**Background**
Builders of wafer-handling machines need a stand-alone, single-axis wafer prealigner to fit beside their robot. The robot lays a wafer on it. The unit finds the wafer's centre and notch, reports the offset so that the robot can correct it, and turns the notch to the angle asked for. About 300 are wanted a year.

**Goals**
- Take notched silicon wafers of 125, 150 and 200 mm, up to 53 g, with nothing changed by hand.
- Accept wafers laid up to 10 mm off centre.
- Find the centre within 0.1 mm and set the notch within 0.1 degree.
- Turn at 720 degrees a second, and finish all turning for one wafer within 5 s.
- Keep hold of the wafer if power fails. An external stop contact must cut the drive.
- Let fuse, vacuum filter and controller be changed with the unit bolted down.

**Constraints**
- At most 240 x 105 x 215 mm high without cables, and 3 kg.
- Fixing to the host's deck: four M4 screws on 199 x 79 mm and 3 mm pins on 199 x 63 mm.
- Wafer plane 161 mm above the deck. The robot's fork has a 46 mm opening and needs 14 mm below the wafer and 6 mm above it.
- Loads: 200 N from a hand leaning on the top, a 100 N sideways knock where the wafer rests, 100 N pushing any electrical plug home.
- The host gives 115 or 230 V mains by a standard C13 cord, RS-232 on a nine-pin plug, and vacuum at 41 kPa below atmosphere by 3.2 x 2 mm tube. Electrical load: 25 W.
- Connections lie at one end, with provision for leading them down through the deck.
- It works in clean air, and its own air must not reach the wafer. The deck may be cut open below it.
- The maker machines, forms sheet metal, welds, prints and assembles, and has regular suppliers of castings, mouldings, extrusions, electronics, heat treatment and finishes.

## Design

**What the wafer asks for**

A 200 mm wafer of 53 g has an inertia of ½ × 0.053 × 0.1² = 2.65 × 10⁻⁴ kg m². Reaching 720 degrees a second (12.6 rad/s) in 0.15 s takes 0.022 N m, or 0.023 with the rotor and chuck. Seals and bearings add an estimated 0.01. With 10 mm of offset, the wafer edges lie between 52.5 and 110 mm from the axis. x runs from the connector end to the chuck, and heights count from the mounting face.

**Seeing three edge circles**

1. *Three fixed line sensors, one for each wafer size.* One long sensor would have to cover 57.5 mm. At the same pixel pitch and clock it takes twice as long to read, so it halves the readings across a notch. A short sensor on a slide adds an axis and its error. Each of the three has 28.7 mm of pixels. They see radii of 46 to 74, 63 to 89.5 and 88.2 to 116.8 mm.

2. *Parallel light from above.* An LED in the focus of a 15 mm Fresnel lens stands over each sensor. The light falls plumb, so a warped wafer casts its shadow in the right place. Bare LEDs would shift the shadow with wafer height.

3. *A light house on one post.* A post on each side would stand in the robot's way. The single post's face is 125 mm from the axis, 15 mm beyond the furthest wafer edge. The gap under the light house is 23 mm: 16 below the wafer plane and 7 above it.
   - A hand pressing 200 N near the tip acts 84.5 mm from the post's heel. The two M4 screws stand 10 mm behind that heel, so each takes 200 × 84.5 / 10 / 2 = 845 N, or 96 MPa. In A2-70, which yields at 450 MPa, they can also bear the preload above 845 N that keeps the foot shut; grade and torque are still to be set.

**Turning without backlash**

4. *Direct drive.* A stepper with a belt would also fit, but it brings belt stretch, wear dust and a second shaft to gain torque that isn't needed. A frameless 40 x 8 mm motor gives 0.037 N m an ampere. The controller gives 1.35 A for long (0.05 N m) and 4 A at peak (0.15 N m), against 0.033 needed. A 2,500-line encoder gives 10,000 counts a turn, 0.036 degrees each.

5. *A 40 mm chuck with ring grooves.* It passes the fork's 46 mm opening. About 580 mm² of groove × 0.041 N/mm² pulls with 24 N. At an assumed friction of 0.3 and a mean radius of 13 mm, it grips with 0.09 N m. The controller limits the motor to 0.04 N m while a wafer is held. The chuck is PPSU, which is kinder to the wafer than metal. Its three M2 screws are tightened to only 0.06 N m.

6. *Two bearings in one stepped bore.* A 6900 sits above a 6800, with centres 29.5 mm apart. A 100 N knock acts 28.5 mm above the upper one, which takes 197 N; the lower takes 97 N. Both are far below the static ratings of roughly 1,200 and 600 N.
   - A cap clamps the upper outer ring. The lower ring slides, and a wave washer preloads both with 25 N.
   - The spindle is 304 tube with a 4 mm bore for the vacuum. Its weakest loaded section is the 8 mm nose, where the knock gives 100 × 19.5 / 47.5 = 41 MPa. Even tripled for the sharp shoulder, that is below the 205 at which 304 yields.

**Holding on when power fails**

7. *A normally open valve.* It is energised only to let go. A check valve keeps the vacuum if the host's supply drops. Vacuum reaches the turning spindle through a rotary union, whose body is held loosely by a fork so that it puts no side load on the shaft. No cable crosses the joint. Opening the stop loop shuts off the buffer that feeds the motor's gate drivers, while logic and vacuum stay on.

**A frame that opens on both long sides**

8. *Two plates and four posts.* A box milled from solid would need pockets over 100 mm deep, and a casting needs tooling that 300 a year hardly repays. The 6061 floor plate is 13 mm thick and the top plate 12. Hexagon posts join them.

9. *Two U-shaped covers in 1.5 mm 5052.* The main cover's short leg has no screw. The cover swings 2.5 degrees and slides 8 mm over the connectors, so it comes off unbent.

10. *Air goes down.* A 40 mm fan in the floor draws air in through the 1 mm gap round the chuck stem and blows it out through the base. Blowing upward would carry dust to the wafer.

11. *A flanged connector plate, 2 mm thick.* A 100 N push at the serial plug bends it with 100 × 32 × 91.8 / 123.8 = 2,370 N mm. The 38.7 mm left between the cut-outs would see about 92 MPa even without the flange, and 5052-H32 yields at 193.

**Bought parts and wiring**

- Bought: motor, encoder, bearings, union, valve, vacuum sensor, filter, fan, 24 V 25 W supply, fuse, connectors, lenses and line sensors.
- The mains runs from inlet to fuse to supply. Earth has its own screw in the floor plate; a second screw earths the supply and the main cover. The rear cover and the connector plate have no earth lead yet, and must each get one.
- The light board's lead runs down inside the post, through an 8 x 18 mm slot that passes its plug.
- The enable and serial headers are of another family than the 24 V ones, so those leads can't be swapped.

**Making**

- Floor plate, top plate, light house, manifold: milled from 6061. Inside corners suit ordinary cutters, and edge holes are drilled in a jig.
- Base plate and lid: laser blanks with milled edges.
- Covers, panels, chassis, stay: 5052, laser-cut, and bent where needed.
- Housing, caps, stem, posts: turned 6061. Both bearing bores are cut in one chucking, so that they line up.
- Spindle: turned, then tail, bearing seat and nose ground in line. Spacer and rotor hub: turned 303.
- Chuck: turned and milled PPSU. Boards: FR4, reflowed, with through-hole parts soldered afterwards.

**Assembly and service**

1. Press the stem on the bare spindle. Thread on cap, upper bearing, spacer and lower bearing from the tail. Lay the wave washer in the housing, slide the spindle in and screw the cap down.
2. Add key, hub with rotor, nut, stator, end cap, encoder and union.
3. Screw light house, sensor board, spindle unit and posts to the top plate.
4. Fit stay, chassis, manifold and supply to the floor plate, then lower the top assembly on it.
5. Fit the wired connector plate, fan, blanking panel and base plate.
6. Slide in the controller, connect tubes and plugs, close the covers, and fit the chuck on its O-ring.

Fuse and filter are reached with the main cover off, the controller with the rear cover off.

**Check against the brief**

- Wafer sizes: met, nothing to change.
- 10 mm off centre: met. The edge stays in view up to 11.6 mm off centre with 125 mm wafers, and a notch 1.25 mm deep up to 10.6 mm with 200 mm wafers.
- Centre within 0.1 mm, notch within 0.1 degree: to be tested. The encoder disc may sit 0.005 mm off centre, an estimated 0.025 degrees each way, which is mapped at calibration.
- 720 degrees a second: met by the torque sum, 0.033 N m of the 0.04 allowed with a wafer on. Turning time: met by calculation. Two scan turns of 1.15 s and a half turn of 0.4 s make 2.7 s; a slow pass over the notch brings it to about 3 s.
- Hold without power: met while the host's vacuum lasts, though the axis then coasts; how long the check valve alone holds a wafer is to be tested. Stop contact: met, but it is a single channel, not a rated safety stop.
- Service while bolted down: met for fuse, filter and controller, if the deck's pins stand no more than 4 mm above it, the thickness of the base plate. The main cover slides out across the front M4 screw at the connector end, and a head standing on the plate would have to come out first. That hole therefore has a counterbore, 8.6 mm wide and 2.4 deep, for an ISO 7380 button head. The head is 2.2 mm high and ends 0.2 below the face, with 1.6 mm of plate under it. A flat head would lie flush too, but its cone would need a deck thread truer to the pins. The fan needs the unit lifted off.
- Size: met, 215 x 95 x 191 mm. Mass: estimated at 2.5 to 2.6 kg, to be weighed.
- Fixing holes and wafer plane: met, at 199 x 79, 199 x 63 and 161 mm. Fork room: met, with 16 mm below, 6.3 above a wafer 0.7 mm thick, and a 40 mm chuck.
- 200 N on top: met at the light house's screws once their grade and torque are set; the deck's deflection is to be tested. 100 N knock: met at spindle and bearings. 100 N on connectors: met at the plate.
- Mains and vacuum connections: met, by a C14 inlet and a barb for 3.2 x 2 mm tube. Serial: met if the host's plug is female, which is to be asked, as the unit's DE-9 is male. All lie at one end. 25 W: not shown. It is the supply's rated output, at which losses would lift the mains draw above it; the loads must be added up and the draw measured.
- Entry through the deck: provision only. Four knock-outs are there, but the connections must be moved to them.
- Clean air: met in layout for the fan's air, if the deck is open under the fan; particle count to be tested. Not met on release: the valve vents the chuck with air from inside the case, backwards through the vacuum filter. The valve's vent must be plugged, and a second, normally closed valve must let clean air from outside the case, through a filter of its own, into the line between the vacuum filter and the chuck.

One more point concerns wafers with a flat instead of a notch. A 42.5 mm flat on a 125 mm wafer stays in view of its own sensor over the whole 10 mm, but a 57.5 mm flat on a 150 mm wafer only up to 6.7 mm off centre. Beyond that the 125 mm wafers' sensor sees it: the flat lies 69.3 mm from the wafer's centre, so at 10 mm it comes to 69.3 − 10 = 59.3 mm from the axis, within that sensor's 46 to 74 mm. Finding a flat from both sensors' readings is to be tested.

design.py (build123d, millimetres) builds the pieces and their assembly, and ends with product, the parts list, where each made piece names the folder of its shop programs. Its other words: bodies: what moves as one, the first standing still; joins: how the copies of a body hold; joints: a tree, each at 0 in the pose drawn; flexible: thin and springy; cables: drawn only; order: each copy with the way it comes from, and how far; show: about six seconds of the product at work; in_place: wound, tied or threaded where it sits; yearly: how many are made in a year; spec: the ratings, loads, sizes and flows of such a product; turn: leaves its place by turning; drives: what moves each axis; tools: tool points with their payload; tolerances: datums, sizes and fits that matter, by piece. Part 1 of 3:

FILE: design.py
"""Single-axis wafer prealigner for 125 to 200 mm wafers: vacuum chuck on a direct-drive spindle, light house with parallel light over three line sensors."""
import math

from build123d import *


LOW, HIGH = (Align.CENTER, Align.CENTER, Align.MIN), (Align.CENTER, Align.CENTER, Align.MAX)
PITCH = {2: 0.4, 2.5: 0.45, 3: 0.5, 4: 0.7, 5: 0.8}  # metric coarse threads
CLEAR = {2: 2.4, 2.5: 2.9, 3: 3.4, 4: 4.5, 5: 5.5}  # clearance holes
SINK = {2: 5.1, 2.5: 4.9, 5: 10.7}  # countersinks, 90 degrees; the M5 heads lie 0.15 inside the mounting face
FLAT_HEAD = {2.5: 4.7, 5: 9.3}  # heads of ISO 7046 screws
FLAT_CONE = {2.5: 4.7, 5: 10.4}  # their cones, carried on past the rim to the top face; the M2.5 has no rim
SHEET, BEND_R = 1.5, 1.5
BOARD_T = 1.6
LEAD = 0.4  # lead-in chamfer of seats and spigots
DRILL_POINT = 0.3  # length of a 118 degree point, in diameters
DOWEL_D, DOWEL_L, DOWEL_TIGHT, DOWEL_SLIP, DOWEL_DRILL = 3, 10, 2.97, 3.03, 2.8
BOARD_DOWEL_DEPTH, BOARD_DOWEL_HOLE = 7, 3.05


def grid(dx, dy, x=0, y=0):
    return [(x + i * dx / 2, y + j * dy / 2) for i, j in ((-1, -1), (1, -1), (1, 1), (-1, 1))]


def ring(r, count, start=0, x=0, y=0):
    return [(x + r * math.cos(a), y + r * math.sin(a)) for a in (math.radians(start + k * 360 / count) for k in range(count))]


def rect(x0, x1, y0, y1, r):
    """An outline: corners (x, y, radius), anticlockwise."""
    return [(x0, y0, r), (x1, y0, r), (x1, y1, r), (x0, y1, r)]


def centred(length, width, r, x=0, y=0):
    return rect(x - length / 2, x + length / 2, y - width / 2, y + width / 2, r)


# Base plate
BASE_L, BASE_W, BASE_T, BASE_R, BASE_EDGE = 215, 95, 4, 8, 0.8
BASE_OUTLINE = centred(BASE_L, BASE_W, BASE_R)
MOUNT_D, MOUNT_HOLES = 5, grid(199, 79)  # for M4 screws into the host's deck
SUNK_MOUNT, SUNK_MOUNT_D, SUNK_MOUNT_DEPTH = MOUNT_HOLES[0], 8.6, 2.4  # the main cover slides across this one, so its button head lies below the face
PIN_D, PIN_HOLES = 3.2, grid(199, 63)
BASE_SCREWS = grid(166, 69)
BASE_DOWELS, BASE_DOWEL_DEPTH, FLOOR_DOWEL_DEPTH = [(-68, 30), (82, -20)], 2.3, 8
FAN_AT, FAN_OUTLET = (59, 6.5), 46  # the host's deck is open under it, so that the air leaves below the wafer
ENTRY_OUTLINE = [(-72, -40, 4), (-39, -40, 4), (-39, 24, 4), (-89.5, 24, 4), (-89.5, -20.5, 4), (-72, -20.5, 2)]  # bottom cable entry
BLANK_GAP = 0.3
BLANK_SCREWS = [(-59, 19.5), (-85, 9.5), (-85, -16), (-46, -13.5)]
# Knock-outs: the panel cut-outs of the C14 inlet and the enable socket, a way for the serial plug, and a hole for an M8 bulkhead union
KNOCK_OUTS = [centred(27.5, 20, 2, -55.5, -28), centred(31, 16, 1.5, -66, -5),
              [(-81.3, 6, 0.5), (-69.7, 6, 0.5), (-69.7, 17.6, 0.5), (-72.5, 17.6, 0.5), (-72.5, 21.5, 0.5), (-78.5, 21.5, 0.5), (-78.5, 17.6, 0.5), (-81.3, 17.6, 0.5)]]
KNOCK_OUT_AT, KNOCK_OUT_D = (-63, 11.5), 8.4
KNOCK_SLOT, TAB_W = SHEET, SHEET  # each is slotted all round but for two tabs, and is twisted out with 0.3 N m

# Housing
CASE_L, CASE_W, CASE_R, DECK_Z = 186, 91, SHEET + BEND_R, 145
COVER_GAP = 0.15  # room for the brake's and the laser's scatter, at each end and edge of a cover
CORE_L, CORE_W, CORE_R = CASE_L - 2 * (SHEET + COVER_GAP), CASE_W - 2 * SHEET, 2  # what the covers lie against
LIP_T, LIP_EDGE = 3.2, 1.2
COVER_Z, COVER_H = BASE_T + COVER_GAP, DECK_Z - LIP_T - BASE_T - 2 * COVER_GAP
SEAM_Y, SEAM_GAP, SEAM_SCREW = 27.5, 0.6, 3.8
FAR_SEAM_Y, FAR_SCREW_Y = -37, -30  # on the chuck end
# In each cover's own coordinates: the seams of its legs at -x and +x, and the legs' screws (end, y)
COVER_LEGS = {"main": (SEAM_Y, FAR_SEAM_Y), "rear": (-FAR_SEAM_Y, -SEAM_Y)}
LEG_SCREWS = {"main": [(-1, SEAM_Y - SEAM_SCREW)], "rear": [(-1, -FAR_SCREW_Y), (1, -SEAM_Y - SEAM_SCREW)]}
SWING, SWING_ROOM = 2.5, (4, 8)  # the main cover opens so many degrees about its seam, its short leg passing through a notch in both plates
COVER_SCREW_X, COVER_SCREW_Z = (-72.5, 1, 71), (13.5, 138.3)
COVER_THREAD = 5.2
STATUS_X, STATUS_Z, PIPE_D, PIPE_GRIP = 81.5, (45, 40.5), 3, 0.08
BUTTON_Z, BUTTON_SLOT = 34, (4, 5)
PIPE_L, BUTTON_H = 21.5, 23  # the pipes end 1.5 before their LEDs; the button lies 0.9 under the face and is pressed with a pen
EARTH_STUD_AT, STUD_FLANGE, STUD_L = (-40, SHEET - CASE_W / 2, 72), 0.8, 8  # inside the main cover

# Connectors: (y, z) on the end wall
INLET_AT, INLET_FLANGE, INLET_CUT = (-27.3, 32.6), (23, 30.5), (20, 27.5)  # IEC 60320 C14
SERIAL_AT, SERIAL_WINDOW, SERIAL_CUT, SERIAL_PITCH = (-3.6, 45), (17, 33), (9.8, 18.4), 25  # D-sub, shell E
ENABLE_AT, ENABLE_PLUG, ENABLE_CUT = (13.3, 54.2), 9.6, 11.6  # 2 x 2 ways at 4.2
LATCH_NOTCH = (4.6, 6)
VACUUM_AT, VACUUM_WINDOW = (13.7, 39.4), 8.6
PANEL_X, PANEL_T, BULKHEAD_OUT = -89.5, 2, 3.5  # outer face of the connector plate, its thickness, and the vacuum fitting's body before it
PANEL_Y, PANEL_Z, PANEL_TONGUE_Y = (-41.5, 27), (6, 141.3), 17  # it spans from the floor plate to the top plate
PANEL_RIB, PANEL_RIB_Z = 14, (19, 131)  # a flange along its rear edge
PANEL_SCREW_Y, PANEL_SCREW_Z, PANEL_THREAD = (-26, 12), (13, 136.8), 7
PANEL_SCREWS = [(y, z) for z in PANEL_SCREW_Z for y in PANEL_SCREW_Y]
FUSE_AT, FUSE_PITCH = (-24.5, 92), 12
FUSE_SCREWS = [(FUSE_AT[0] + k * FUSE_PITCH / 2, FUSE_AT[1]) for k in (-1, 1)]


def panel_outline(edge):
    """The connector plate, as far as y = edge between its two tongues."""
    (front, _), (low, high), (rib_low, rib_high) = PANEL_Y, PANEL_Z, PANEL_RIB_Z
    return [(front, low, 2), (PANEL_TONGUE_Y, low, 2), (PANEL_TONGUE_Y, rib_low, 1), (edge, rib_low, 0), (edge, rib_high, 0), (PANEL_TONGUE_Y, rib_high, 1), (PANEL_TONGUE_Y, high, 2), (front, high, 2)]


def inlet_window():
    return centred(INLET_FLANGE[0] + 1, INLET_FLANGE[1] + 1, 2.5, *INLET_AT)


def enable_window():
    (y, z), half, (long, high) = ENABLE_AT, ENABLE_PLUG / 2 + 0.5, LATCH_NOTCH
    return [(y - half, z - half, 0.5), (y + half, z - half, 0.5), (y + half, z - high / 2, 0.5), (y + half + long, z - high / 2, 0.5),
            (y + half + long, z + high / 2, 0.5), (y + half, z + high / 2, 0.5), (y + half, z + half, 0.5), (y - half, z + half, 0.5)]


COVER_WINDOWS = [inlet_window(), centred(*SERIAL_WINDOW, 2, *SERIAL_AT), enable_window()]
PANEL_WINDOWS = [centred(*INLET_CUT, 2, *INLET_AT), centred(*SERIAL_CUT, 2, *SERIAL_AT), centred(ENABLE_CUT, ENABLE_CUT, 0.5, *ENABLE_AT)]
JACK_HOLES = [(SERIAL_AT[0], SERIAL_AT[1] + k * SERIAL_PITCH / 2) for k in (-1, 1)]

# Floor plate and posts
FLOOR_T = 13
FLOOR_Z = BASE_T + FLOOR_T
NOTCH_Y = 20.5
SWING_X, SWING_Y = CORE_L / 2 - SWING_ROOM[0], SWING_ROOM[1] - CORE_W / 2
CORE_OUTLINE = [(PANEL_X + PANEL_T, -CORE_W / 2, CORE_R), (SWING_X, -CORE_W / 2, 0.5), (SWING_X, SWING_Y, 3.2), (CORE_L / 2, SWING_Y, 0.5), (CORE_L / 2, CORE_W / 2, CORE_R),
                (-CORE_L / 2, CORE_W / 2, CORE_R), (-CORE_L / 2, NOTCH_Y, 0.5), (PANEL_X + PANEL_T, NOTCH_Y, 3.2)]  # of the floor plate, and of the top plate under its lip
FLOOR_WINDOWS = [rect(-71, -40, -39, -17, 3.2), rect(-82.5, -49.5, -14, 4, 3.2), rect(-82.5, -57, -3, 17, 3.2), rect(-82.5, -68.5, 10, 22.5, 3.2)]  # open behind all four knock-outs
FLOOR_RELIEF, FLOOR_RELIEF_DEPTH = rect(-37, 35, -29, 34, 8), 8
FAN_S, FAN_T, FAN_P, FAN_BORE, FAN_HUB = 40, 10, 32, 37.4, 19
FAN_SEAT, FAN_SEAT_DEPTH, FAN_DUCT = centred(FAN_S + 1, FAN_S + 1, 3.5, *FAN_AT), 10.2, 38  # open below: the fan is changed with only the base plate off
FAN_LEAD_SLOT, FAN_HEAD_DEPTH = rect(30, 41, 15, 22, 3.2), 3  # the slot passes the fan's plug
FAN_SCREWS = grid(FAN_P, FAN_P, *FAN_AT)
POSTS = [(-25, -36.5), (25, -36.5), (56, 36.5), (-56, 36.5)]
POST_AF, POST_SPIGOT_D, POST_SPIGOT_L, POST_STUD, POST_THREAD = 12, 10, 2, 7, 12
POST_RELIEF_D, POST_RELIEF_W = 3.8, 1.6
POST_SEAT_D, POST_SEAT_DEPTH, POST_SEAT_LEAD, POST_BORE_D, POST_BORE_DEPTH = 10.1, 2.5, 0.6, 10, 5.5
EARTH_SCREWS = [(-26, -24), (-26, -11)]

# Top plate
AXIS = (60, -16)
STEM_D, STEM_HOLE = 20, 22
CCDS = [(1, -5), (-11.5, 9.5), (-42.5, AXIS[1])]
SLOTS = [centred(32, 3, 1.1, *at) for at in (*CCDS[:2], (-44, AXIS[1]))]
TOP_T = 12
TOP_Z = DECK_Z - TOP_T
POST_L = TOP_Z - FLOOR_Z
STUD_THREAD = POST_STUD + 1.3
PILOT_D, TOP_POCKET_DEPTH = 34, 9
TOP_RELIEFS = [rect(34, 80, 13, 28, 5.5), rect(AXIS[0] - 6, AXIS[0] + 6, AXIS[1], 26, 5.5)]  # the last leads air from the stem's gap to the fan
SENSOR_POCKETS, SENSOR_POCKET_DEPTH = [rect(-65.5, -12, -29, -5, 5.5), rect(-59, 17, -14, 22, 5.5), rect(5, 30, -14, 6, 5.5)], 10
SENSOR_BOARD = rect(-67.5, 28, -27, 20, 1.5)  # it bears on three lands beside the pockets, where its face has no copper
SENSOR_SCREWS, SENSOR_DOWELS = [(-63.5, 15), (-6, -21.5), (23, 14)], [(-63.5, 3), (22, -21.5)]
WINDOW = (42, 12, 1)

# Light house
HEAD_AT, HEAD_L, HEAD_W, HEAD_R = (-30, -7.5), 109, 57, 3.5
HEAD_GAP, HEAD_H, HEAD_POST = 23, 43, 19.5
LID_T, LID_EDGE = 3, 0.8
HEAD_OUTLINE = centred(HEAD_L, HEAD_W, HEAD_R, *HEAD_AT)
HEAD_X0 = HEAD_AT[0] - HEAD_L / 2
HEAD_FOOT = rect(HEAD_X0, HEAD_X0 + HEAD_POST, HEAD_AT[1] - HEAD_W / 2, HEAD_AT[1] + HEAD_W / 2, HEAD_R)
LID_SCREWS, LID_THREAD = grid(HEAD_L - 2 * HEAD_R, HEAD_W - 2 * HEAD_R, *HEAD_AT), 6
HEAD_ROOM, HEAD_ROOM_DEPTH = centred(HEAD_L - 6, HEAD_W - 6, 10, *HEAD_AT), 4
HEAD_WELLS, HEAD_WELL_DEPTH = [rect(-81.5, -22, -25, 8, 6.5), rect(-36, 20, -25, 15.5, 6.5)], 17
# Each LED stands in the focus of a lens, 15 above it, so the light falls plumb and a wafer's height or warp doesn't move its shadow
LENS_L, LENS_W, LENS_T, LENS_R, LENS_SEAT_DEPTH = 36, 8, 1.5, 3, 1.6
LENS_SEATS = [centred(LENS_L + 0.2, LENS_W + 0.2, LENS_R + 0.1, *at) for at in CCDS]
SLITS = [centred(32, 4, 1.6, *at) for at in CCDS]
WIRE_AT = (-75, HEAD_AT[1])
WIRE_SLOT = centred(8, 18, 3.2, *WIRE_AT)  # passes the light board's lead with its plug on
HEAD_SCREWS, HEAD_THREAD = [(WIRE_AT[0], WIRE_AT[1] + k * 20.5) for k in (-1, 1)], 9.5
HEAD_DOWELS, HEAD_DOWEL_DEPTH = [(WIRE_AT[0], WIRE_AT[1] + k * 12) for k in (-1, 1)], 5
LIGHT_BOARD = rect(-64, 12, -32.5, 17.5, 2)  # it bears on the ledges beside the wells, where its face has no copper
LIGHT_SCREWS, LIGHT_DOWELS, LIGHT_THREAD = [(-56, -29), (4, -29), (-56, 13)], [(-44, 13), (-6, -29)], 5.2
LIGHT_Z = DECK_Z + HEAD_H - HEAD_ROOM_DEPTH

# Chuck
CHUCK_Z, CHUCK_D, CHUCK_T, CHUCK_RIM, CHUCK_UNDER_D, CHUCK_EDGE = 161, 40, 5, 3, 36, 0.7
CHUCK_PILOT_D, CHUCK_PILOT_L = 18, 2.5
GROOVE_R, GROOVE_W, GROOVE_DEPTH = (16.5, 12.3, 8.1, 4), 2, 0.4
CHUCK_ANGLE, CHUCK_SCREW_R, CHUCK_THREAD = -55, 6.3, 4.5
VACUUM_BORE = 2.5
SEAL_ID, SEAL_CORD, SEAL_GROOVE_W, SEAL_GROOVE_DEPTH, SEAL_DROP = 16, 1, 1.3, 0.75, 0.7  # round the pilot, outside the chuck screws; squeezed 25%

# Spindle unit, heights above the mounting face
# The cap clamps the upper bearing on a step of the housing; the lower one slides, and a wave washer on the housing's lip preloads both with 25 N.
BEARING_ID, BEARING_OD, BEARING_W, BEARING_RING = 10, 22, 6, 13.8  # 6900
LOWER_OD, LOWER_W, LOWER_RING = 19, 5, 12.9  # 6800
SHOULDER_D, BEARING_BORE, LOWER_BORE = 13.5, BEARING_OD + 0.003, LOWER_OD + 0.007  # J6 and H6
STEM_TOP, STEM_Z = CHUCK_Z - CHUCK_T + CHUCK_PILOT_L, 141.5
NOSE_D, NOSE_L, NOSE_GRIP = 8, 9, 0.02  # the press in the stem's H6 bore holds, drives and seals the stem
UPPER_Z, LOWER_Z = 129.5, 100.5
WAVE_OD, WAVE_ID, WAVE_T, WAVE_H, WAVE_PRESS = 18.6, 15.3, 0.25, 1, 0.3  # its height as fitted, and how much higher it is drawn
CAP_GAP = 0.1  # under the cap's rim, so that the screws press its spigot on the outer ring
CAP_Z, CAP_D, CAP_T, CAP_HOLE, CAP_SCREW_R, CAP_THREAD = 138.5, 33.6, 2.5, 14.5, 14, 6.5
FLANGE_T, FLANGE_D, FLANGE_AF, FLANGE_SCREW_R, FLANGE_THREAD = 4, 68, 53, 30, 7.5
CAN_Z, CAN_D, CAN_H, LIP_D, LIP_H = 72, 52, 28, 16, 2.5
MOTOR_OD, MOTOR_STACK, MOTOR_LEN, MOTOR_GAP_D, MOTOR_GAP, MOTOR_BORE, MOTOR_RIM = 40, 8, 15.2, 25.5, 0.4, 17, 1.5
STATOR_Z, STATOR_SEAT_D, WINDING_ROOM_D = 92, MOTOR_OD + 0.05, 38.4
LEAD_ANGLE, LEAD_NOTCH_W, LEAD_NOTCH_H, LEAD_Z = 45, 10, 9, 77.5
HUB_Z, HUB_COLLAR_D, HUB_COLLAR_T = 81.5, 19, 2.5
KEY_W, KEY_L, KEY_Z, KEY_DEPTH, KEYWAY_TO = 2, 8, 90, 1.2, 6  # DIN 6885, one size down because the shaft is hollow
NUT_PITCH, NUT_T, THREAD_Z, RELIEF_Z, RELIEF_W, RELIEF_D = 1, 5, 75.5, 82, 2, 8.5
TAIL_Z, TAIL_D, TAIL_FLAT, TAIL_FLAT_L, TAIL_THREAD, SPINDLE_BORE = 45, 7.99, 3.5, 9, 5.5, 4  # the tail is g6, and centres the code disc
END_T, END_SPIGOT, END_HOLE, END_SCREW_R, END_THREAD = 5, 1.5, 9, 23, 6
END_Z = CAN_Z - END_T
ENCODER_D, ENCODER_H, ENCODER_EAR, ENCODER_ANGLE, ENCODER_SET_Z = 36, 14, 2, 45, 50
UNION_DROP, UNION_ANGLE, UNION_D = 13, 150, 12
STAY_Y, STAY_W, STAY_H, STAY_FOOT, STAY_FORK, STAY_FORK_DEPTH = AXIS[1] - 11, 22, 27, 15, 4.6, 16
STAY_MOUTH, STAY_FLARE = 18, 8  # the fork's mouth catches the union's pin within 30 degrees each way
STAY_HOLES = [(-6, -10), (6, -10)]
STAY_SCREWS, STAY_THREAD = [(AXIS[0] + x, STAY_Y + y) for x, y in STAY_HOLES], 5.5

# Chassis with supply, manifold and controller: (x, z) on its upright
CHASSIS_Y, CHASSIS_X, CHASSIS_TOP, CHASSIS_CLEAR = 12, (-40, 88), 108, 26
CHASSIS_T, CHASSIS_FOOT_X, CHASSIS_FOOT = 2.5, (-36, 34), 17
CHASSIS_SCREWS = [(x, CHASSIS_Y - 11) for x in (-28, 0, 28)]
CLINCH_HOLE = 4.2
SUPPLY_AT, SUPPLY_L, SUPPLY_W, SUPPLY_H, SUPPLY_PITCH, SUPPLY_STEP, TERMINAL_PITCH = (-7, 82), 78, 51, 28, 55, 14, 7.62
SUPPLY_SCREWS = [(SUPPLY_AT[0] + k * SUPPLY_PITCH / 2, SUPPLY_AT[1]) for k in (-1, 1)]
MANIFOLD_AT, MANIFOLD_L, MANIFOLD_W, MANIFOLD_H = (-15, VACUUM_AT[1]), 42, 20, 16
MANIFOLD_HOLES = [(-16.5, 6.5), (16.5, -6.5)]
MANIFOLD_SCREWS = [(MANIFOLD_AT[0] + x, MANIFOLD_AT[1] + y) for x, y in MANIFOLD_HOLES]
GALLERY_D, PORT_THREAD, VALVE_X, VALVE_PORT_D, VALVE_THREAD, GAUGE_X = 3.3, 5.3, -6, 1.6, 5.7, 8
VALVE_PORTS, VALVE_SCREWS = [(VALVE_X + k * 3, 0) for k in (-1, 1)], [(VALVE_X, k * 6) for k in (-1, 1)]
GALLERIES = [(-1, MANIFOLD_L / 2 + VALVE_PORTS[0][0] + 1), (1, MANIFOLD_L / 2 - VALVE_PORTS[1][0] + 1)]  # end, depth
VALVE_BASE, VALVE_H, GAUGE_H, FILTER_L, CHECK_L = 7, 22, 21, 16, 9
TUBE_OD, TUBE_ID, BARB_L, AIR_BORE = 3.2, 2, 4.5, 1.4
STANDOFF_L = 8
CONTROL_AT, CONTROL_L, CONTROL_W = (28, 65), 120, 78
CONTROL_Y = CHASSIS_Y + STANDOFF_L
CONTROL_SCREWS = [(-10, 31), (72, 31), (-10, 80), (36, 80), (83, 80)]

# Side-entry headers: pitch, width beyond the pins, body behind and before the pin row, height
HEADERS = {"PH": (2, 3.9, 1.35, 6.25, 4.8), "XH": (2.5, 4.9, 2.3, 9.2, 6.1), "VH": (3.96, 3.9, 1.3, 13.4, 8.5)}
HEADER_AMPS = {"PH": 2, "XH": 3, "VH": 10}
PLUG_OUT, CONTACT_GRIP, MOTOR_PIN_D = 3, 0.04, 1.7
TOP_HEADERS = {"valve": ("XH", 2, -25), "gauge": ("XH", 3, -14), "sensor": ("XH", 7, 4), "encoder": ("XH", 5, 36), "hall": ("XH", 5, 60), "motor": ("VH", 3, 77)}  # at x
# The enable loop and the serial line are JST PH, so neither lead mates with the 24 V headers of fan, valve and vacuum sensor
END_HEADERS = {"power": ("XH", 4, 82.5), "light": ("XH", 5, 67.5), "enable": ("PH", 2, 55), "serial": ("PH", 3, 45), "fan": ("XH", 2, 35)}  # at z


def on_controller(x, z):
    """The controller's own coordinates of a place on the chassis."""
    return CONTROL_AT[0] - x, z - CONTROL_AT[1]


# family, ways, middle of the pin row, turn (at 0 the mouth faces -y), in each board's coordinates
CONTROL_HEADERS = {**{name: (kind, ways, (CONTROL_AT[0] - x, CONTROL_W / 2 - HEADERS[kind][3]), 180) for name, (kind, ways, x) in TOP_HEADERS.items()},
                   **{name: (kind, ways, (CONTROL_L / 2 - HEADERS[kind][3], z - CONTROL_AT[1]), 90) for name, (kind, ways, z) in END_HEADERS.items()}}
SENSOR_HEADER, LIGHT_HEADER = ("XH", 7, (-46, 2), 180), ("XH", 5, (-52, -4), -90)  # on the undersides


# Features that many pieces share

def outline(corners):
    """A face from corners (x, y, radius)."""
    with BuildSketch() as sketch:
        Polygon(*[c[:2] for c in corners], align=None)
        for x, y, r in corners:
            if r:
                fillet(sketch.vertices().sort_by_distance((x, y, 0))[0], r)
    return sketch.sketch


def prism(corners, z, amount, mode=Mode.ADD, plane=Plane.XY):
    extrude(plane.offset(z) * outline(corners), amount, dir=plane.z_dir, mode=mode)


def on(z, points):
    return Locations(*[(x, y, z) for x, y in points])


def under(z, points):
    return Locations(*[Location((x, y, z), (180, 0, 0)) for x, y in points])


def drilled(d, depth):
    Cylinder(d / 2, depth, align=HIGH, mode=Mode.SUBTRACT)


def core_depth(d, depth):
    """How deep the tap drill goes for a blind thread."""
    return round(depth + 1.7 * PITCH[d], 1)


def tapped(d, depth):
    drilled(d, depth)
    drilled(d - PITCH[d], core_depth(d, depth))


def reamed(d, depth):
    """A blind hole for a dowel."""
    drilled(d, depth)
    drilled(DOWEL_DRILL, depth + 1)


def mouth(d, size):
    Cone(d / 2, d / 2 + size, size, align=HIGH, mode=Mode.SUBTRACT)


def countersunk(d, depth):
    drilled(CLEAR[d], depth)
    mouth(CLEAR[d], (SINK[d] - CLEAR[d]) / 2)


def stepped(*points):
    """A turned contour from points (diameter, z) or (diameter, z, chamfer), as (radius, z) with the chamfers cut."""
    plain, out = [Vector(p[0] / 2, p[1]) for p in points], []
    for k, p in enumerate(points):
        ends = [plain[k] + (plain[j] - plain[k]).normalized() * p[2] for j in (k - 1, (k + 1) % len(points))] if len(p) > 2 else [plain[k]]
        out += [(round(e.X, 4), round(e.Y, 4)) for e in ends]
    return out


def turned(contour):
    with BuildSketch(Plane.XZ) as sketch:
        Polygon(*contour, align=None)
    revolve(sketch.sketch, Axis.Z)


def hexagon(af, z, amount, mode=Mode.ADD):
    with BuildSketch(Plane.XY.offset(z)) as sketch:
        RegularPolygon(af / 2, 6, major_radius=False)
    extrude(sketch.sketch, amount, dir=(0, 0, 1), mode=mode)


def facing(point, normal):
    return Location(Plane(point, z_dir=normal))


def cover_holes(cover, z, inset=0, end_gap=0):
    """Place and outward direction of one cover's screws at height z."""
    x, y = CASE_L / 2 - inset - end_gap, CASE_W / 2 - inset
    return [((sx, -y, z), (0, -1, 0)) for sx in COVER_SCREW_X] + [((end * x, sy, z), (end, 0, 0)) for end, sy in LEG_SCREWS[cover]]


def case_holes(z, inset=0, end_gap=0):
    """The same for both covers: the rear one is turned half round."""
    return [((s * p[0], s * p[1], z), (s * n[0], s * n[1], 0)) for cover, s in (("main", 1), ("rear", -1)) for p, n in cover_holes(cover, z, inset, end_gap)]


def panel_holes(z):
    """Place and outward direction of the connector plate's screws in the edge of a plate."""
    return [((PANEL_X + PANEL_T, y, z), (-1, 0, 0)) for y in PANEL_SCREW_Y]


def edge_threads(cover_z, panel_z):
    for d, depth, holes in ((2.5, COVER_THREAD, case_holes(cover_z, SHEET, COVER_GAP)), (3, PANEL_THREAD, panel_holes(panel_z))):
        with Locations(*[facing(*hole) for hole in holes]):
            tapped(d, depth)
            mouth(d, LEAD)


# Frame

def make_base_plate():
    with BuildPart() as part:
        prism(BASE_OUTLINE, 0, BASE_T)
        chamfer(part.edges().group_by(Axis.Z)[-1], BASE_EDGE)
        prism(ENTRY_OUTLINE, 0, BASE_T, Mode.SUBTRACT)
        with on(BASE_T, [FAN_AT]):
            drilled(FAN_OUTLET, BASE_T)
        for d, places in ((MOUNT_D, MOUNT_HOLES), (PIN_D, PIN_HOLES)):
            with on(BASE_T, places):
                drilled(d, BASE_T)
                mouth(d, LEAD)
        with on(BASE_T, [SUNK_MOUNT]):
            drilled(SUNK_MOUNT_D, SUNK_MOUNT_DEPTH)
        with on(BASE_T, BASE_DOWELS):
            drilled(DOWEL_SLIP, BASE_DOWEL_DEPTH)
            drilled(DOWEL_DRILL, BASE_DOWEL_DEPTH + 0.5)
            mouth(DOWEL_SLIP, 0.3)
        with under(0, BASE_SCREWS):
            countersunk(5, BASE_T)
    return part.part


def entry_panel_outline():
    """The bottom entry's outline, less a gap all round."""
    inward = ((1, 1), (-1, 1), (-1, -1), (1, -1), (1, 1), (1, 1))
    return [(x + i * BLANK_GAP, y + j * BLANK_GAP, r) for (x, y, r), (i, j) in zip(ENTRY_OUTLINE, inward)]


def make_blanking_panel():
    """Closes the bottom entry; its knock-outs are twisted out about their tabs."""
    with BuildPart() as part:
        prism(entry_panel_outline(), 0, SHEET)
        with BuildSketch():
            for shape in [*map(outline, KNOCK_OUTS), Pos(*KNOCK_OUT_AT) * Circle(KNOCK_OUT_D / 2, mode=Mode.PRIVATE)]:
                add(shape)
                add(offset(shape, -KNOCK_SLOT, mode=Mode.PRIVATE), mode=Mode.SUBTRACT)
                with Locations(shape.bounding_box().center()):
                    Rectangle(TAB_W, shape.bounding_box().size.Y + 1, mode=Mode.SUBTRACT)
        extrude(amount=SHEET, mode=Mode.SUBTRACT)
        with under(0, BLANK_SCREWS):
            countersunk(2.5, SHEET)
    return part.part


FLOOR_EDGE_Z, TOP_EDGE_Z = ((cover - z, panel - z) for cover, panel, z in zip(COVER_SCREW_Z, PANEL_SCREW_Z, (BASE_T, TOP_Z)))  # heights of the threads in each plate's edge


def make_floor_plate():
    with BuildPart() as part:
        prism(CORE_OUTLINE, 0, FLOOR_T)
        for window in [*FLOOR_WINDOWS, FAN_LEAD_SLOT]:
            prism(window, 0, FLOOR_T, Mode.SUBTRACT)
        prism(FLOOR_RELIEF, 0, FLOOR_RELIEF_DEPTH, Mode.SUBTRACT)
        prism(FAN_SEAT, 0, FAN_SEAT_DEPTH, Mode.SUBTRACT)
        for d, places in ((FAN_DUCT, [FAN_AT]), (CLEAR[5], POSTS), (5, BASE_SCREWS), (4, EARTH_SCREWS), (3, FAN_SCREWS + CHASSIS_SCREWS)):
            with on(FLOOR_T, places):
                drilled(d, FLOOR_T)
        with on(FLOOR_T, POSTS):
            drilled(POST_SEAT_D, POST_SEAT_DEPTH)
            mouth(POST_SEAT_D, POST_SEAT_LEAD)
        with on(FLOOR_T, STAY_SCREWS):
            tapped(3, STAY_THREAD)
        with under(0, POSTS):
            drilled(POST_BORE_D, POST_BORE_DEPTH)
        with under(0, BASE_DOWELS):
            reamed(DOWEL_TIGHT, FLOOR_DOWEL_DEPTH)
        with under(0, BLANK_SCREWS):
            tapped(2.5, COVER_THREAD)
            mouth(2.5, LEAD)
        edge_threads(*FLOOR_EDGE_Z)
    return part.part


POST_FOOT = stepped((0, -POST_SPIGOT_L), (POST_SPIGOT_D, -POST_SPIGOT_L, LEAD), (POST_SPIGOT_D, 0), (0, 0))
POST_HEAD = stepped((0, POST_L), (POST_RELIEF_D, POST_L), (POST_RELIEF_D, POST_L + POST_RELIEF_W), (5, POST_L + POST_RELIEF_W), (5, POST_L + POST_STUD, 0.6), (0, POST_L + POST_STUD))


def make_post():
    with BuildPart() as part:
        hexagon(POST_AF, 0, POST_L)
        turned(POST_FOOT)
        turned(POST_HEAD)
        with under(-POST_SPIGOT_L, [(0, 0)]):
            tapped(5, POST_THREAD)
    return part.part


def make_top_plate():
    with BuildPart() as part:
        prism(centred(CASE_L, CASE_W, CASE_R), TOP_T, -LIP_T)
        chamfer(part.edges().group_by(Axis.Z)[-1], LIP_EDGE)
        prism(CORE_OUTLINE, 0, TOP_T - LIP_T)
        prism(WIRE_SLOT, 0, TOP_T, Mode.SUBTRACT)
        chamfer(part.edges(Select.LAST).group_by(Axis.Z)[0], LEAD)
        for relief in TOP_RELIEFS:
            prism(relief, 0, TOP_POCKET_DEPTH, Mode.SUBTRACT)
        for pocket in SENSOR_POCKETS:
            prism(pocket, 0, SENSOR_POCKET_DEPTH, Mode.SUBTRACT)
        for slot in SLOTS:
            prism(slot, 0, TOP_T, Mode.SUBTRACT)
        for d, places in ((STEM_HOLE, [AXIS]), (CLEAR[4], HEAD_SCREWS), (DOWEL_SLIP, HEAD_DOWELS)):
            with under(0, places):
                drilled(d, TOP_T)
        with under(0, [AXIS]):
            drilled(PILOT_D, TOP_POCKET_DEPTH)
            mouth(PILOT_D, LEAD)
        with under(0, SENSOR_DOWELS):
            reamed(DOWEL_TIGHT, BOARD_DOWEL_DEPTH)
        with under(0, POSTS):
            tapped(5, STUD_THREAD)
        with under(0, ring(FLANGE_SCREW_R, 4, 45, *AXIS) + SENSOR_SCREWS):
            tapped(3, FLANGE_THREAD)
        edge_threads(*TOP_EDGE_Z)
    return part.part


def cover_shell(cover):
    """A U with a long leg at -x and a short one at +x; z = 0 is the mounting face."""
    x, y, (long, short) = CASE_L / 2, CASE_W / 2, (seam - SEAM_GAP / 2 for seam in COVER_LEGS[cover])
    prism([(-x, -y, CASE_R), (x, -y, CASE_R), (x, short, 0), (x - SHEET, short, 0), (x - SHEET, SHEET - y, BEND_R),
           (SHEET - x, SHEET - y, BEND_R), (SHEET - x, long, 0), (-x, long, 0)], COVER_Z, COVER_H)
    with Locations(*[facing(*hole) for z in COVER_SCREW_Z for hole in cover_holes(cover, z)]):
        countersunk(2.5, SHEET)


def make_main_cover():
    with BuildPart() as part:
        cover_shell("main")
        for window in COVER_WINDOWS:
            prism(window, -CASE_L / 2, SHEET, Mode.SUBTRACT, Plane.YZ)
        with Locations(facing((-CASE_L / 2, *VACUUM_AT), (-1, 0, 0))):
            drilled(VACUUM_WINDOW, SHEET)
    return part.part


def make_rear_cover():
    with BuildPart() as part:
        cover_shell("rear")
        with Locations(*[facing((-STATUS_X, -CASE_W / 2, z), (0, -1, 0)) for z in STATUS_Z]):
            drilled(PIPE_D, SHEET)
        with BuildSketch(Plane.XZ.offset(CASE_W / 2)):
            with Locations((-STATUS_X, BUTTON_Z)):
                SlotOverall(BUTTON_SLOT[1], BUTTON_SLOT[0], rotation=90)
        extrude(amount=-SHEET, mode=Mode.SUBTRACT)
    return part.part


def make_connector_plate():
    """Its x and y are the product's y and z; z = 0 is its outer face. The flange is bent to a radius of one thickness."""
    t, rear, (low, high) = PANEL_T, PANEL_Y[1], PANEL_RIB_Z
    with BuildPart() as part:
        prism(panel_outline(rear - 3 * t), 0, t)
        prism([(rear - 3 * t, 0, 0), (rear, 0, 2 * t), (rear, PANEL_RIB, 0), (rear - t, PANEL_RIB, 0), (rear - t, t, t), (rear - 3 * t, t, 0)], -low, low - high, plane=Plane.XZ)
        for window in PANEL_WINDOWS:
            prism(window, 0, t, Mode.SUBTRACT)
        for d, places in ((CLEAR[3], JACK_HOLES + PANEL_SCREWS), (CLEAR[5], [VACUUM_AT])):
            with under(0, places):
                drilled(d, t)
        with under(0, FUSE_SCREWS):
            countersunk(2.5, t)
    return part.part


def angle(x0, x1, foot, high, t):
    """Sheet of thickness t, bent to a radius of t: the upright rises at y = 0 to t, the foot lies on z = 0 toward -y."""
    prism([(-foot, 0, 0), (t, 0, 2 * t), (t, high, 0), (0, high, 0), (0, t, t), (-foot, t, 0)], x0, x1 - x0, plane=Plane.YZ)


CHASSIS_HOLES = [(CLEAR[3], SUPPLY_SCREWS), (CLINCH_HOLE, MANIFOLD_SCREWS + CONTROL_SCREWS)]


def make_chassis():
    """Its origin is where the upright's front meets the floor plate."""
    with BuildPart() as part:
        angle(*CHASSIS_FOOT_X, CHASSIS_FOOT, CHASSIS_CLEAR - FLOOR_Z, CHASSIS_T)
        prism(rect(*CHASSIS_X, CHASSIS_CLEAR - FLOOR_Z, CHASSIS_TOP - FLOOR_Z, 2), 0, -CHASSIS_T, plane=Plane.XZ)
        with on(CHASSIS_T, [(x, y - CHASSIS_Y) for x, y in CHASSIS_SCREWS]):
            drilled(CLEAR[3], CHASSIS_T)
        for d, places in CHASSIS_HOLES:
            with Locations(*[facing((x, 0, z - FLOOR_Z), (0, -1, 0)) for x, z in places]):
                drilled(d, CHASSIS_T)
    return part.part


def make_union_stay():
    """A fork that keeps the rotary union's body from turning, without side load on the spindle."""
    with BuildPart() as part:
        angle(-STAY_W / 2, STAY_W / 2, STAY_FOOT, STAY_H, SHEET)
        with BuildSketch(Plane.XZ):
            with Locations((0, STAY_H)):
                SlotOverall(2 * STAY_FORK_DEPTH, STAY_FORK, rotation=90)
                Polygon((-STAY_MOUTH / 2, 0), (-STAY_FORK / 2, -STAY_FLARE), (STAY_FORK / 2, -STAY_FLARE), (STAY_MOUTH / 2, 0), align=None)
        extrude(amount=-SHEET, mode=Mode.SUBTRACT)
        with on(SHEET, STAY_HOLES):
            drilled(CLEAR[3], SHEET)
    return part.part


# Light house

def make_light_house():
    with BuildPart() as part:
        prism(HEAD_OUTLINE, HEAD_GAP, HEAD_H - HEAD_GAP)
        prism(HEAD_FOOT, 0, HEAD_GAP)
        prism(HEAD_ROOM, HEAD_H, -HEAD_ROOM_DEPTH, Mode.SUBTRACT)
        for well in HEAD_WELLS:
            prism(well, HEAD_H, -HEAD_WELL_DEPTH, Mode.SUBTRACT)
        prism(WIRE_SLOT, 0, HEAD_H - HEAD_WELL_DEPTH, Mode.SUBTRACT)
        chamfer(part.edges(Select.LAST).group_by(Axis.Z)[-1], LEAD)
        for slit, seat in zip(SLITS, LENS_SEATS):
            prism(slit, HEAD_H, HEAD_GAP - HEAD_H, Mode.SUBTRACT)
            prism(seat, HEAD_GAP, LENS_SEAT_DEPTH, Mode.SUBTRACT)
        with on(HEAD_H, LID_SCREWS):
            tapped(2.5, LID_THREAD)
        with on(HEAD_H - HEAD_ROOM_DEPTH, LIGHT_SCREWS):
            tapped(2.5, LIGHT_THREAD)
        with on(HEAD_H - HEAD_ROOM_DEPTH, LIGHT_DOWELS):
            reamed(DOWEL_TIGHT, BOARD_DOWEL_DEPTH)
        with under(0, HEAD_SCREWS):
            tapped(4, HEAD_THREAD)
        with under(0, HEAD_DOWELS):
            reamed(DOWEL_TIGHT, HEAD_DOWEL_DEPTH)
    return part.part


def make_lid():
    with BuildPart() as part:
        prism(HEAD_OUTLINE, 0, LID_T)
        chamfer(part.edges().group_by(Axis.Z)[-1], LID_EDGE)
        with on(LID_T, LID_SCREWS):
            countersunk(2.5, LID_T)
    return part.part


# Spindle unit: each contour begins at the lower end of its bore and runs round the outside

CHUCK_CONTOUR = stepped((VACUUM_BORE, CHUCK_PILOT_L), (CHUCK_PILOT_D, CHUCK_PILOT_L), (CHUCK_PILOT_D, 0, 0.3), (CHUCK_UNDER_D, 0, 1), (CHUCK_UNDER_D, CHUCK_T - CHUCK_RIM),
                        (CHUCK_D, CHUCK_T - CHUCK_RIM, 0.3), (CHUCK_D, CHUCK_T, CHUCK_EDGE), (VACUUM_BORE, CHUCK_T))
CHUCK_SCREWS = ring(CHUCK_SCREW_R, 3)


def make_chuck():
    """Three radial grooves lead the vacuum from the bore to the rings; the outer land seals on the wafer."""
    with BuildPart() as part:
        turned(CHUCK_CONTOUR)
        with BuildSketch(Plane.XY.offset(CHUCK_T)):
            for r in GROOVE_R:
                Circle(r + GROOVE_W / 2)
                Circle(r - GROOVE_W / 2, mode=Mode.SUBTRACT)
            with PolarLocations(GROOVE_R[0] / 2, 3):
                Rectangle(GROOVE_R[0], GROOVE_W)
        extrude(amount=-GROOVE_DEPTH, mode=Mode.SUBTRACT)
        with on(CHUCK_T, CHUCK_SCREWS):
            countersunk(2, CHUCK_T)
    return part.part


STEM_L = STEM_TOP - STEM_Z
STEM_BORE_L, STEM_DRILL, STEM_DRILL_L = NOSE_L + 0.5, NOSE_D - 0.2, NOSE_L + 1.2  # reamed for the press on the spindle
STEM_PILOT_D, SEAL_ROOT_D = CHUCK_PILOT_D - 0.04, CHUCK_PILOT_D - 2 * SEAL_GROOVE_DEPTH
STEM_CONTOUR = stepped((VACUUM_BORE, STEM_DRILL_L), (STEM_DRILL, STEM_DRILL_L), (STEM_DRILL, STEM_BORE_L), (NOSE_D, STEM_BORE_L), (NOSE_D, 0, 0.5), (STEM_D, 0, LEAD),
                       (STEM_D, STEM_L - CHUCK_PILOT_L - 1.5), (STEM_PILOT_D, STEM_L - CHUCK_PILOT_L - 0.5), (STEM_PILOT_D, STEM_L, 0.3), (VACUUM_BORE, STEM_L))


def make_chuck_stem():
    with BuildPart() as part:
        turned(STEM_CONTOUR)
        with BuildSketch(Plane.XY.offset(STEM_L - SEAL_DROP)):
            Circle(STEM_D / 2)
            Circle(SEAL_ROOT_D / 2, mode=Mode.SUBTRACT)
        extrude(amount=-SEAL_GROOVE_W, mode=Mode.SUBTRACT)
        with on(STEM_L, CHUCK_SCREWS):
            tapped(2, CHUCK_THREAD)
    return part.part


SPINDLE_L, SEAT_D = STEM_Z + NOSE_L - TAIL_Z, BEARING_ID + 0.004  # k5 under the bearings
SPINDLE_THREAD, SPINDLE_RELIEF, SPINDLE_COLLAR, SPINDLE_NOSE = (z - TAIL_Z for z in (THREAD_Z, RELIEF_Z, UPPER_Z + BEARING_W, STEM_Z))
UNDERCUT_W, UNDERCUT_D = 1.5, 9.6  # grinding relief


def spindle_contour(stock=0):
    """With stock: as turned, before the tail, the bearing seat and the nose are ground."""
    tail, seat, nose = TAIL_D + stock, SEAT_D + stock, NOSE_D + NOSE_GRIP + stock
    return stepped((SPINDLE_BORE, 0), (tail, 0, LEAD), (tail, SPINDLE_THREAD), (BEARING_ID, SPINDLE_THREAD, 0.7), (BEARING_ID, SPINDLE_RELIEF), (RELIEF_D, SPINDLE_RELIEF),
                   (RELIEF_D, SPINDLE_RELIEF + RELIEF_W), (seat, SPINDLE_RELIEF + RELIEF_W, LEAD), (seat, SPINDLE_COLLAR - UNDERCUT_W), (UNDERCUT_D, SPINDLE_COLLAR - UNDERCUT_W),
                   (UNDERCUT_D, SPINDLE_COLLAR), (SHOULDER_D, SPINDLE_COLLAR, 0.2), (SHOULDER_D, SPINDLE_NOSE, 0.2), (nose, SPINDLE_NOSE), (nose, SPINDLE_L, 0.5), (SPINDLE_BORE, SPINDLE_L))


def make_spindle():
    with BuildPart() as part:
        turned(spindle_contour())
        with under(0, [(0, 0)]):
            tapped(5, TAIL_THREAD)
        with BuildSketch(Plane.YZ.offset(BEARING_ID / 2 - KEY_DEPTH)):
            with Locations((0, KEY_Z - TAIL_Z)):
                SlotOverall(KEY_L, KEY_W, rotation=90)
        extrude(amount=KEY_W, mode=Mode.SUBTRACT)
        with Locations((TAIL_FLAT, 0, 0)):
            Box(TAIL_D, TAIL_D, TAIL_FLAT_L, align=(Align.MIN, Align.CENTER, Align.MIN), mode=Mode.SUBTRACT)
    return part.part


SPACER_L, SLIP_D = UPPER_Z - LOWER_Z - LOWER_W, BEARING_ID + 0.04
SPACER_CONTOUR = stepped((SLIP_D, 0, 0.3), (SHOULDER_D, 0, 0.2), (SHOULDER_D, SPACER_L, 0.2), (SLIP_D, SPACER_L, 0.3))


def make_bearing_spacer():
    with BuildPart() as part:
        turned(SPACER_CONTOUR)
    return part.part


HUB_L, HUB_SEAT_L, HUB_SEAT_D = LOWER_Z - HUB_Z, STATOR_Z + 2 - HUB_Z, MOTOR_BORE - 0.03
HUB_CONTOUR = stepped((SLIP_D, 0, 0.3), (HUB_SEAT_D, 0, LEAD), (HUB_SEAT_D, HUB_SEAT_L), (HUB_COLLAR_D, HUB_SEAT_L), (HUB_COLLAR_D, HUB_SEAT_L + HUB_COLLAR_T, 0.3),
                      (SHOULDER_D, HUB_SEAT_L + HUB_COLLAR_T), (SHOULDER_D, HUB_L, 0.2), (SLIP_D, HUB_L, 0.3))


def make_rotor_hub():
    with BuildPart() as part:
        turned(HUB_CONTOUR)
        Box(KEYWAY_TO, KEY_W, HUB_L, align=(Align.MIN, Align.CENTER, Align.MIN), mode=Mode.SUBTRACT)
    return part.part


HOUSING_L, HOUSING_FACE, HOUSING_STEP, HOUSING_LIP, HOUSING_SEAT = (z - CAN_Z for z in (CAP_Z - CAP_GAP, TOP_Z, UPPER_Z, LOWER_Z - WAVE_H, STATOR_Z))
SPIGOT_D = PILOT_D - 0.03
HOUSING_CONTOUR = stepped((STATOR_SEAT_D, HOUSING_SEAT), (STATOR_SEAT_D, 0, LEAD), (CAN_D, 0, LEAD), (CAN_D, CAN_H), (PILOT_D, CAN_H), (PILOT_D, HOUSING_FACE - FLANGE_T),
                          (FLANGE_D, HOUSING_FACE - FLANGE_T), (FLANGE_D, HOUSING_FACE), (SPIGOT_D, HOUSING_FACE), (SPIGOT_D, HOUSING_L, LEAD), (BEARING_BORE, HOUSING_L, LEAD),
                          (BEARING_BORE, HOUSING_STEP), (LOWER_BORE, HOUSING_STEP, 0.3), (LOWER_BORE, HOUSING_LIP), (LIP_D, HOUSING_LIP), (LIP_D, HOUSING_LIP - LIP_H),
                          (WINDING_ROOM_D, HOUSING_LIP - LIP_H), (WINDING_ROOM_D, HOUSING_SEAT))
FLANGE_SCREWS, CAP_SCREWS, END_SCREWS, ENCODER_SCREWS = ring(FLANGE_SCREW_R, 4, 45), ring(CAP_SCREW_R, 3, 90), ring(END_SCREW_R, 4), ring(END_SCREW_R, 2, ENCODER_ANGLE)


def make_spindle_housing():
    """Both bearings sit in a stepped bore above, the stator in the can below."""
    with BuildPart() as part:
        turned(HOUSING_CONTOUR)
        Box(FLANGE_AF, FLANGE_AF, HOUSING_L, align=LOW, mode=Mode.INTERSECT)
        with on(HOUSING_FACE, FLANGE_SCREWS):
            drilled(CLEAR[3], FLANGE_T)
        with on(HOUSING_L, CAP_SCREWS):
            tapped(2.5, CAP_THREAD)
        with under(0, END_SCREWS):
            tapped(2.5, END_THREAD)
        with PolarLocations((CAN_D + MOTOR_OD) / 4, 1, LEAD_ANGLE):
            Box(CAN_D - MOTOR_OD, LEAD_NOTCH_W, LEAD_NOTCH_H, align=LOW, mode=Mode.SUBTRACT)
    return part.part


CAP_SPIGOT = CAP_Z - UPPER_Z - BEARING_W  # stands on the upper outer ring
CAP_CONTOUR = stepped((CAP_HOLE, -CAP_SPIGOT, 0.3), (BEARING_OD - 0.1, -CAP_SPIGOT, 0.3), (BEARING_OD - 0.1, 0), (CAP_D, 0), (CAP_D, CAP_T), (CAP_HOLE, CAP_T, 0.3))


def make_bearing_cap():
    with BuildPart() as part:
        turned(CAP_CONTOUR)
        with on(CAP_T, CAP_SCREWS):
            countersunk(2.5, CAP_T)
    return part.part


END_CONTOUR = stepped((END_HOLE, 0, 0.3), (CAN_D, 0, 0.3), (CAN_D, END_T), (MOTOR_OD, END_T), (MOTOR_OD, END_T + END_SPIGOT, LEAD), (END_HOLE, END_T + END_SPIGOT, 0.3))


def make_end_cap():
    with BuildPart() as part:
        turned(END_CONTOUR)
        for d, places in ((CLEAR[2.5], END_SCREWS), (2.5, ENCODER_SCREWS)):
            with under(0, places):
                drilled(d, END_T)
    return part.part


def make_manifold():
    """Supply at -x, through the valve, past the gauge and out at +x; the ports are M5."""
    with BuildPart() as part:
        Box(MANIFOLD_L, MANIFOLD_W, MANIFOLD_H, align=LOW)
        for end, depth in GALLERIES:
            with Locations(facing((end * MANIFOLD_L / 2, 0, MANIFOLD_H / 2), (end, 0, 0))):
                tapped(5, PORT_THREAD)
                drilled(GALLERY_D, depth)
                with Locations((0, 0, -depth)):
                    Cone(0, GALLERY_D / 2, DRILL_POINT * GALLERY_D, align=HIGH, mode=Mode.SUBTRACT)
        with on(MANIFOLD_H, VALVE_PORTS):
            drilled(VALVE_PORT_D, MANIFOLD_H / 2)
        with on(MANIFOLD_H, [(GAUGE_X, 0)]):
            tapped(5, PORT_THREAD)
            drilled(5 - PITCH[5], MANIFOLD_H / 2)
        with on(MANIFOLD_H, VALVE_SCREWS):
            tapped(2, VALVE_THREAD)
        with on(MANIFOLD_H, MANIFOLD_HOLES):
            drilled(CLEAR[3], MANIFOLD_H)
    return part.part

# Circuit boards, bare

CONTROL_OUTLINE, CONTROL_HOLES = centred(CONTROL_L, CONTROL_W, 2), [on_controller(*p) for p in CONTROL_SCREWS]


def board(corners, d, holes, dowels=()):
    prism(corners, 0, BOARD_T)
    for size, places in ((d + 0.2, holes), (BOARD_DOWEL_HOLE, dowels)):
        if places:
            with on(BOARD_T, places):
                drilled(size, BOARD_T)


def make_controller_board():
    with BuildPart() as part:
        board(CONTROL_OUTLINE, 3, CONTROL_HOLES)
        kind, ways, at, _ = CONTROL_HEADERS["motor"]
        with on(BOARD_T, [at]):
            with GridLocations(HEADERS[kind][0], 0, ways, 1):
                drilled(MOTOR_PIN_D, BOARD_T)
    return part.part


def make_sensor_board():
    with BuildPart() as part:
        board(SENSOR_BOARD, 3, SENSOR_SCREWS, SENSOR_DOWELS)
    return part.part


def make_light_board():
    with BuildPart() as part:
        board(LIGHT_BOARD, 2.5, LIGHT_SCREWS, LIGHT_DOWELS)
    return part.part


# Standard parts

def shank(d, length, top=0):
    turned(stepped((0, -length), (d, -length, d / 10), (d, top), (0, top)))


def cross_recess(d, z):
    for turn in (0, 90):
        with BuildSketch(Plane.XZ.rotated((0, 0, turn))) as wing:
            Polygon((-0.55 * d, z), (-0.15 * d, z - 0.5 * d), (0.15 * d, z - 0.5 * d), (0.55 * d, z), align=None)
        extrude(wing.sketch, d / 9, both=True, mode=Mode.SUBTRACT)


def make_flat_screw(d, length):
    """ISO 7046."""
    with BuildPart() as part:
        shank(d, length)
        Cone(d / 2, FLAT_CONE[d] / 2, (FLAT_CONE[d] - d) / 2, align=HIGH)
        Cylinder(FLAT_HEAD[d] / 2, length, align=HIGH, mode=Mode.INTERSECT)
        cross_recess(d, 0)
    return part.part


CHUCK_SCREW_HEAD = 4.48


def make_chuck_screw():
    """ISO 10642 M2 x 6."""
    with BuildPart() as part:
        shank(2, 6)
        Cone(1, CHUCK_SCREW_HEAD / 2, CHUCK_SCREW_HEAD / 2 - 1, align=HIGH)
        hexagon(1.3, 0, -0.9, Mode.SUBTRACT)
    return part.part


def make_cap_screw(d, length):
    """ISO 4762."""
    head, key = {2: (3.8, 1.5), 2.5: (4.5, 2), 3: (5.5, 2.5), 4: (7, 3), 5: (8.5, 4)}[d]
    with BuildPart() as part:
        shank(d, length)
        turned(stepped((0, 0), (head, 0), (head, d, d / 12), (0, d)))
        hexagon(key, d, -0.55 * d, Mode.SUBTRACT)
    return part.part


def make_pan_screw(d, length):
    """ISO 7045."""
    head, high = {2.5: (5, 2.1), 3: (5.6, 2.4), 4: (8, 3.1)}[d]
    with BuildPart() as part:
        Cylinder(head / 2, high, align=LOW)
        fillet(part.edges().sort_by(Axis.Z)[-1], high / 2)
        shank(d, length)
        cross_recess(d, high)
    return part.part


def make_button_screw():
    """ISO 7380 M3 x 8."""
    with BuildPart() as part:
        with BuildSketch(Plane.XZ):
            with BuildLine():
                Polyline((1.15, 1.65), (0, 1.65), (0, 0), (2.85, 0), (2.85, 0.25))
                RadiusArc((2.85, 0.25), (1.15, 1.65), -3)
            make_face()
        revolve(axis=Axis.Z)
        shank(3, 8)
        hexagon(2, 1.65, -1.1, Mode.SUBTRACT)
    return part.part


def make_set_screw():
    with BuildPart() as part:
        shank(3, 3)
        hexagon(1.5, 0, -1.2, Mode.SUBTRACT)
    return part.part


def make_nut(d, af, high):
    with BuildPart() as part:
        hexagon(af, 0, high)
        Hole(d / 2)
    return part.part


def make_sleeve(bore, outside, length):
    with BuildPart() as part:
        Cylinder(outside / 2, length, align=LOW)
        Hole(bore / 2)
    return part.part


def make_clinch_nut():
    with BuildPart() as part:
        turned(stepped((3, -0.9), (CLINCH_HOLE, -0.9), (CLINCH_HOLE, 0), (6.3, 0), (6.3, 1.5), (3, 1.5)))
    return part.part


def make_dowel():
    with BuildPart() as part:
        turned(stepped((0, 0), (DOWEL_D, 0, 0.3), (DOWEL_D, DOWEL_L, 0.3), (0, DOWEL_L)))
    return part.part


def make_key():
    with BuildPart() as part:
        with BuildSketch(Plane.YZ):
            SlotOverall(KEY_L, KEY_W, rotation=90)
        extrude(amount=KEY_W)
    return part.part


def make_o_ring(bore, cord):
    with BuildPart() as part:
        Torus((bore + cord) / 2, cord / 2)
    return part.part


def ball_track(outside, wide, play=0, mode=Mode.ADD):
    with Locations((0, 0, wide / 2)):
        Torus((outside + BEARING_ID) / 4, (outside - BEARING_ID) / 8 + play, mode=mode)


def make_bearing_outer(outside, wide, ring_d):
    """With its shields, which end just outside the inner ring, and its balls as one ring."""
    bore, rim = ring_d + 0.6, outside - wide / 2
    with BuildPart() as part:
        turned(stepped((bore, 0.3), (rim, 0.3), (rim, 0), (outside, 0, 0.3), (outside, wide, 0.3), (rim, wide), (rim, wide - 0.3), (bore, wide - 0.3)))
        ball_track(outside, wide)
    return part.part


def make_bearing_inner(outside, wide, ring_d):
    with BuildPart() as part:
        turned(stepped((BEARING_ID, 0, 0.3), (ring_d, 0), (ring_d, wide), (BEARING_ID, wide, 0.3)))
        ball_track(outside, wide, 0.02, Mode.SUBTRACT)
    return part.part


def make_wave_washer():
    wave, turns = (WAVE_H + WAVE_PRESS - WAVE_T) / 2, [math.radians(10 * i) for i in range(36)]
    rims = [Edge.make_spline([(r * math.cos(a), r * math.sin(a), wave + wave * math.cos(3 * a)) for a in turns], periodic=True) for r in (WAVE_ID / 2, WAVE_OD / 2)]
    with BuildPart() as part:
        extrude(Face.make_surface_from_curves(*rims), amount=WAVE_T, dir=(0, 0, 1))
    return part.part


# Bought units

WINDING_H, WINDING_OUT, WINDING_IN = (MOTOR_LEN - MOTOR_STACK) / 2, MOTOR_OD / 2 - MOTOR_RIM, MOTOR_GAP_D / 2 + 1.3


def make_stator():
    with BuildPart() as part:
        Cylinder(MOTOR_OD / 2, MOTOR_STACK, align=LOW)
        Hole(MOTOR_GAP_D / 2)
        with PolarLocations(MOTOR_GAP_D / 2, 12):
            Box(2.4, 1.2, MOTOR_STACK, align=LOW, mode=Mode.SUBTRACT)  # slot mouths between the teeth
    return part.part


def make_windings():
    with BuildPart() as part:
        with Locations((0, 0, -WINDING_H), (0, 0, MOTOR_STACK)):
            Cylinder(WINDING_OUT, WINDING_H, align=LOW)
        Hole(WINDING_IN)
        ends = part.edges().filter_by(GeomType.CIRCLE).group_by(Axis.Z)
        chamfer(ends[0] + ends[-1], WINDING_H * 0.3)
        with Locations((0, 0, -WINDING_H), (0, 0, MOTOR_STACK + WINDING_H)):
            with PolarLocations((WINDING_OUT + WINDING_IN) / 2, 12):
                Box(WINDING_OUT - WINDING_IN + 2, 0.8, WINDING_H * 1.5, mode=Mode.SUBTRACT)  # between the coils
    return part.part


def make_hall_board():
    """Three Hall sensors beside the magnets' ends; phase and sensor cables leave from the block at +x."""
    top = MOTOR_STACK + WINDING_H
    with BuildPart() as part:
        with Locations((0, 0, top)):
            Cylinder(WINDING_OUT - 0.3, 1.2, align=LOW)
            Hole(MOTOR_GAP_D / 2 + 0.4)
            with Locations((WINDING_OUT - 2.5, 0, 0)):
                Box(4, 8, 5, align=LOW)
        with Locations((0, 0, MOTOR_STACK + 0.2)):
            with PolarLocations(MOTOR_GAP_D / 2 + 0.65, 3, 180 - 240 / 14, 3 * 240 / 14):
                Box(1, 2.8, WINDING_H + 0.6, align=LOW)
    return part.part


def make_rotor():
    outer = MOTOR_GAP_D / 2 - MOTOR_GAP
    with BuildPart() as part:
        with Locations((0, 0, MOTOR_STACK / 2)):
            Cylinder(outer, MOTOR_STACK + 4)
            Cylinder(MOTOR_BORE / 2, MOTOR_STACK + 4, mode=Mode.SUBTRACT)
            with PolarLocations(outer, 14):
                Box(4.2, 0.5, MOTOR_STACK + 4, mode=Mode.SUBTRACT)  # between the magnets
    return part.part
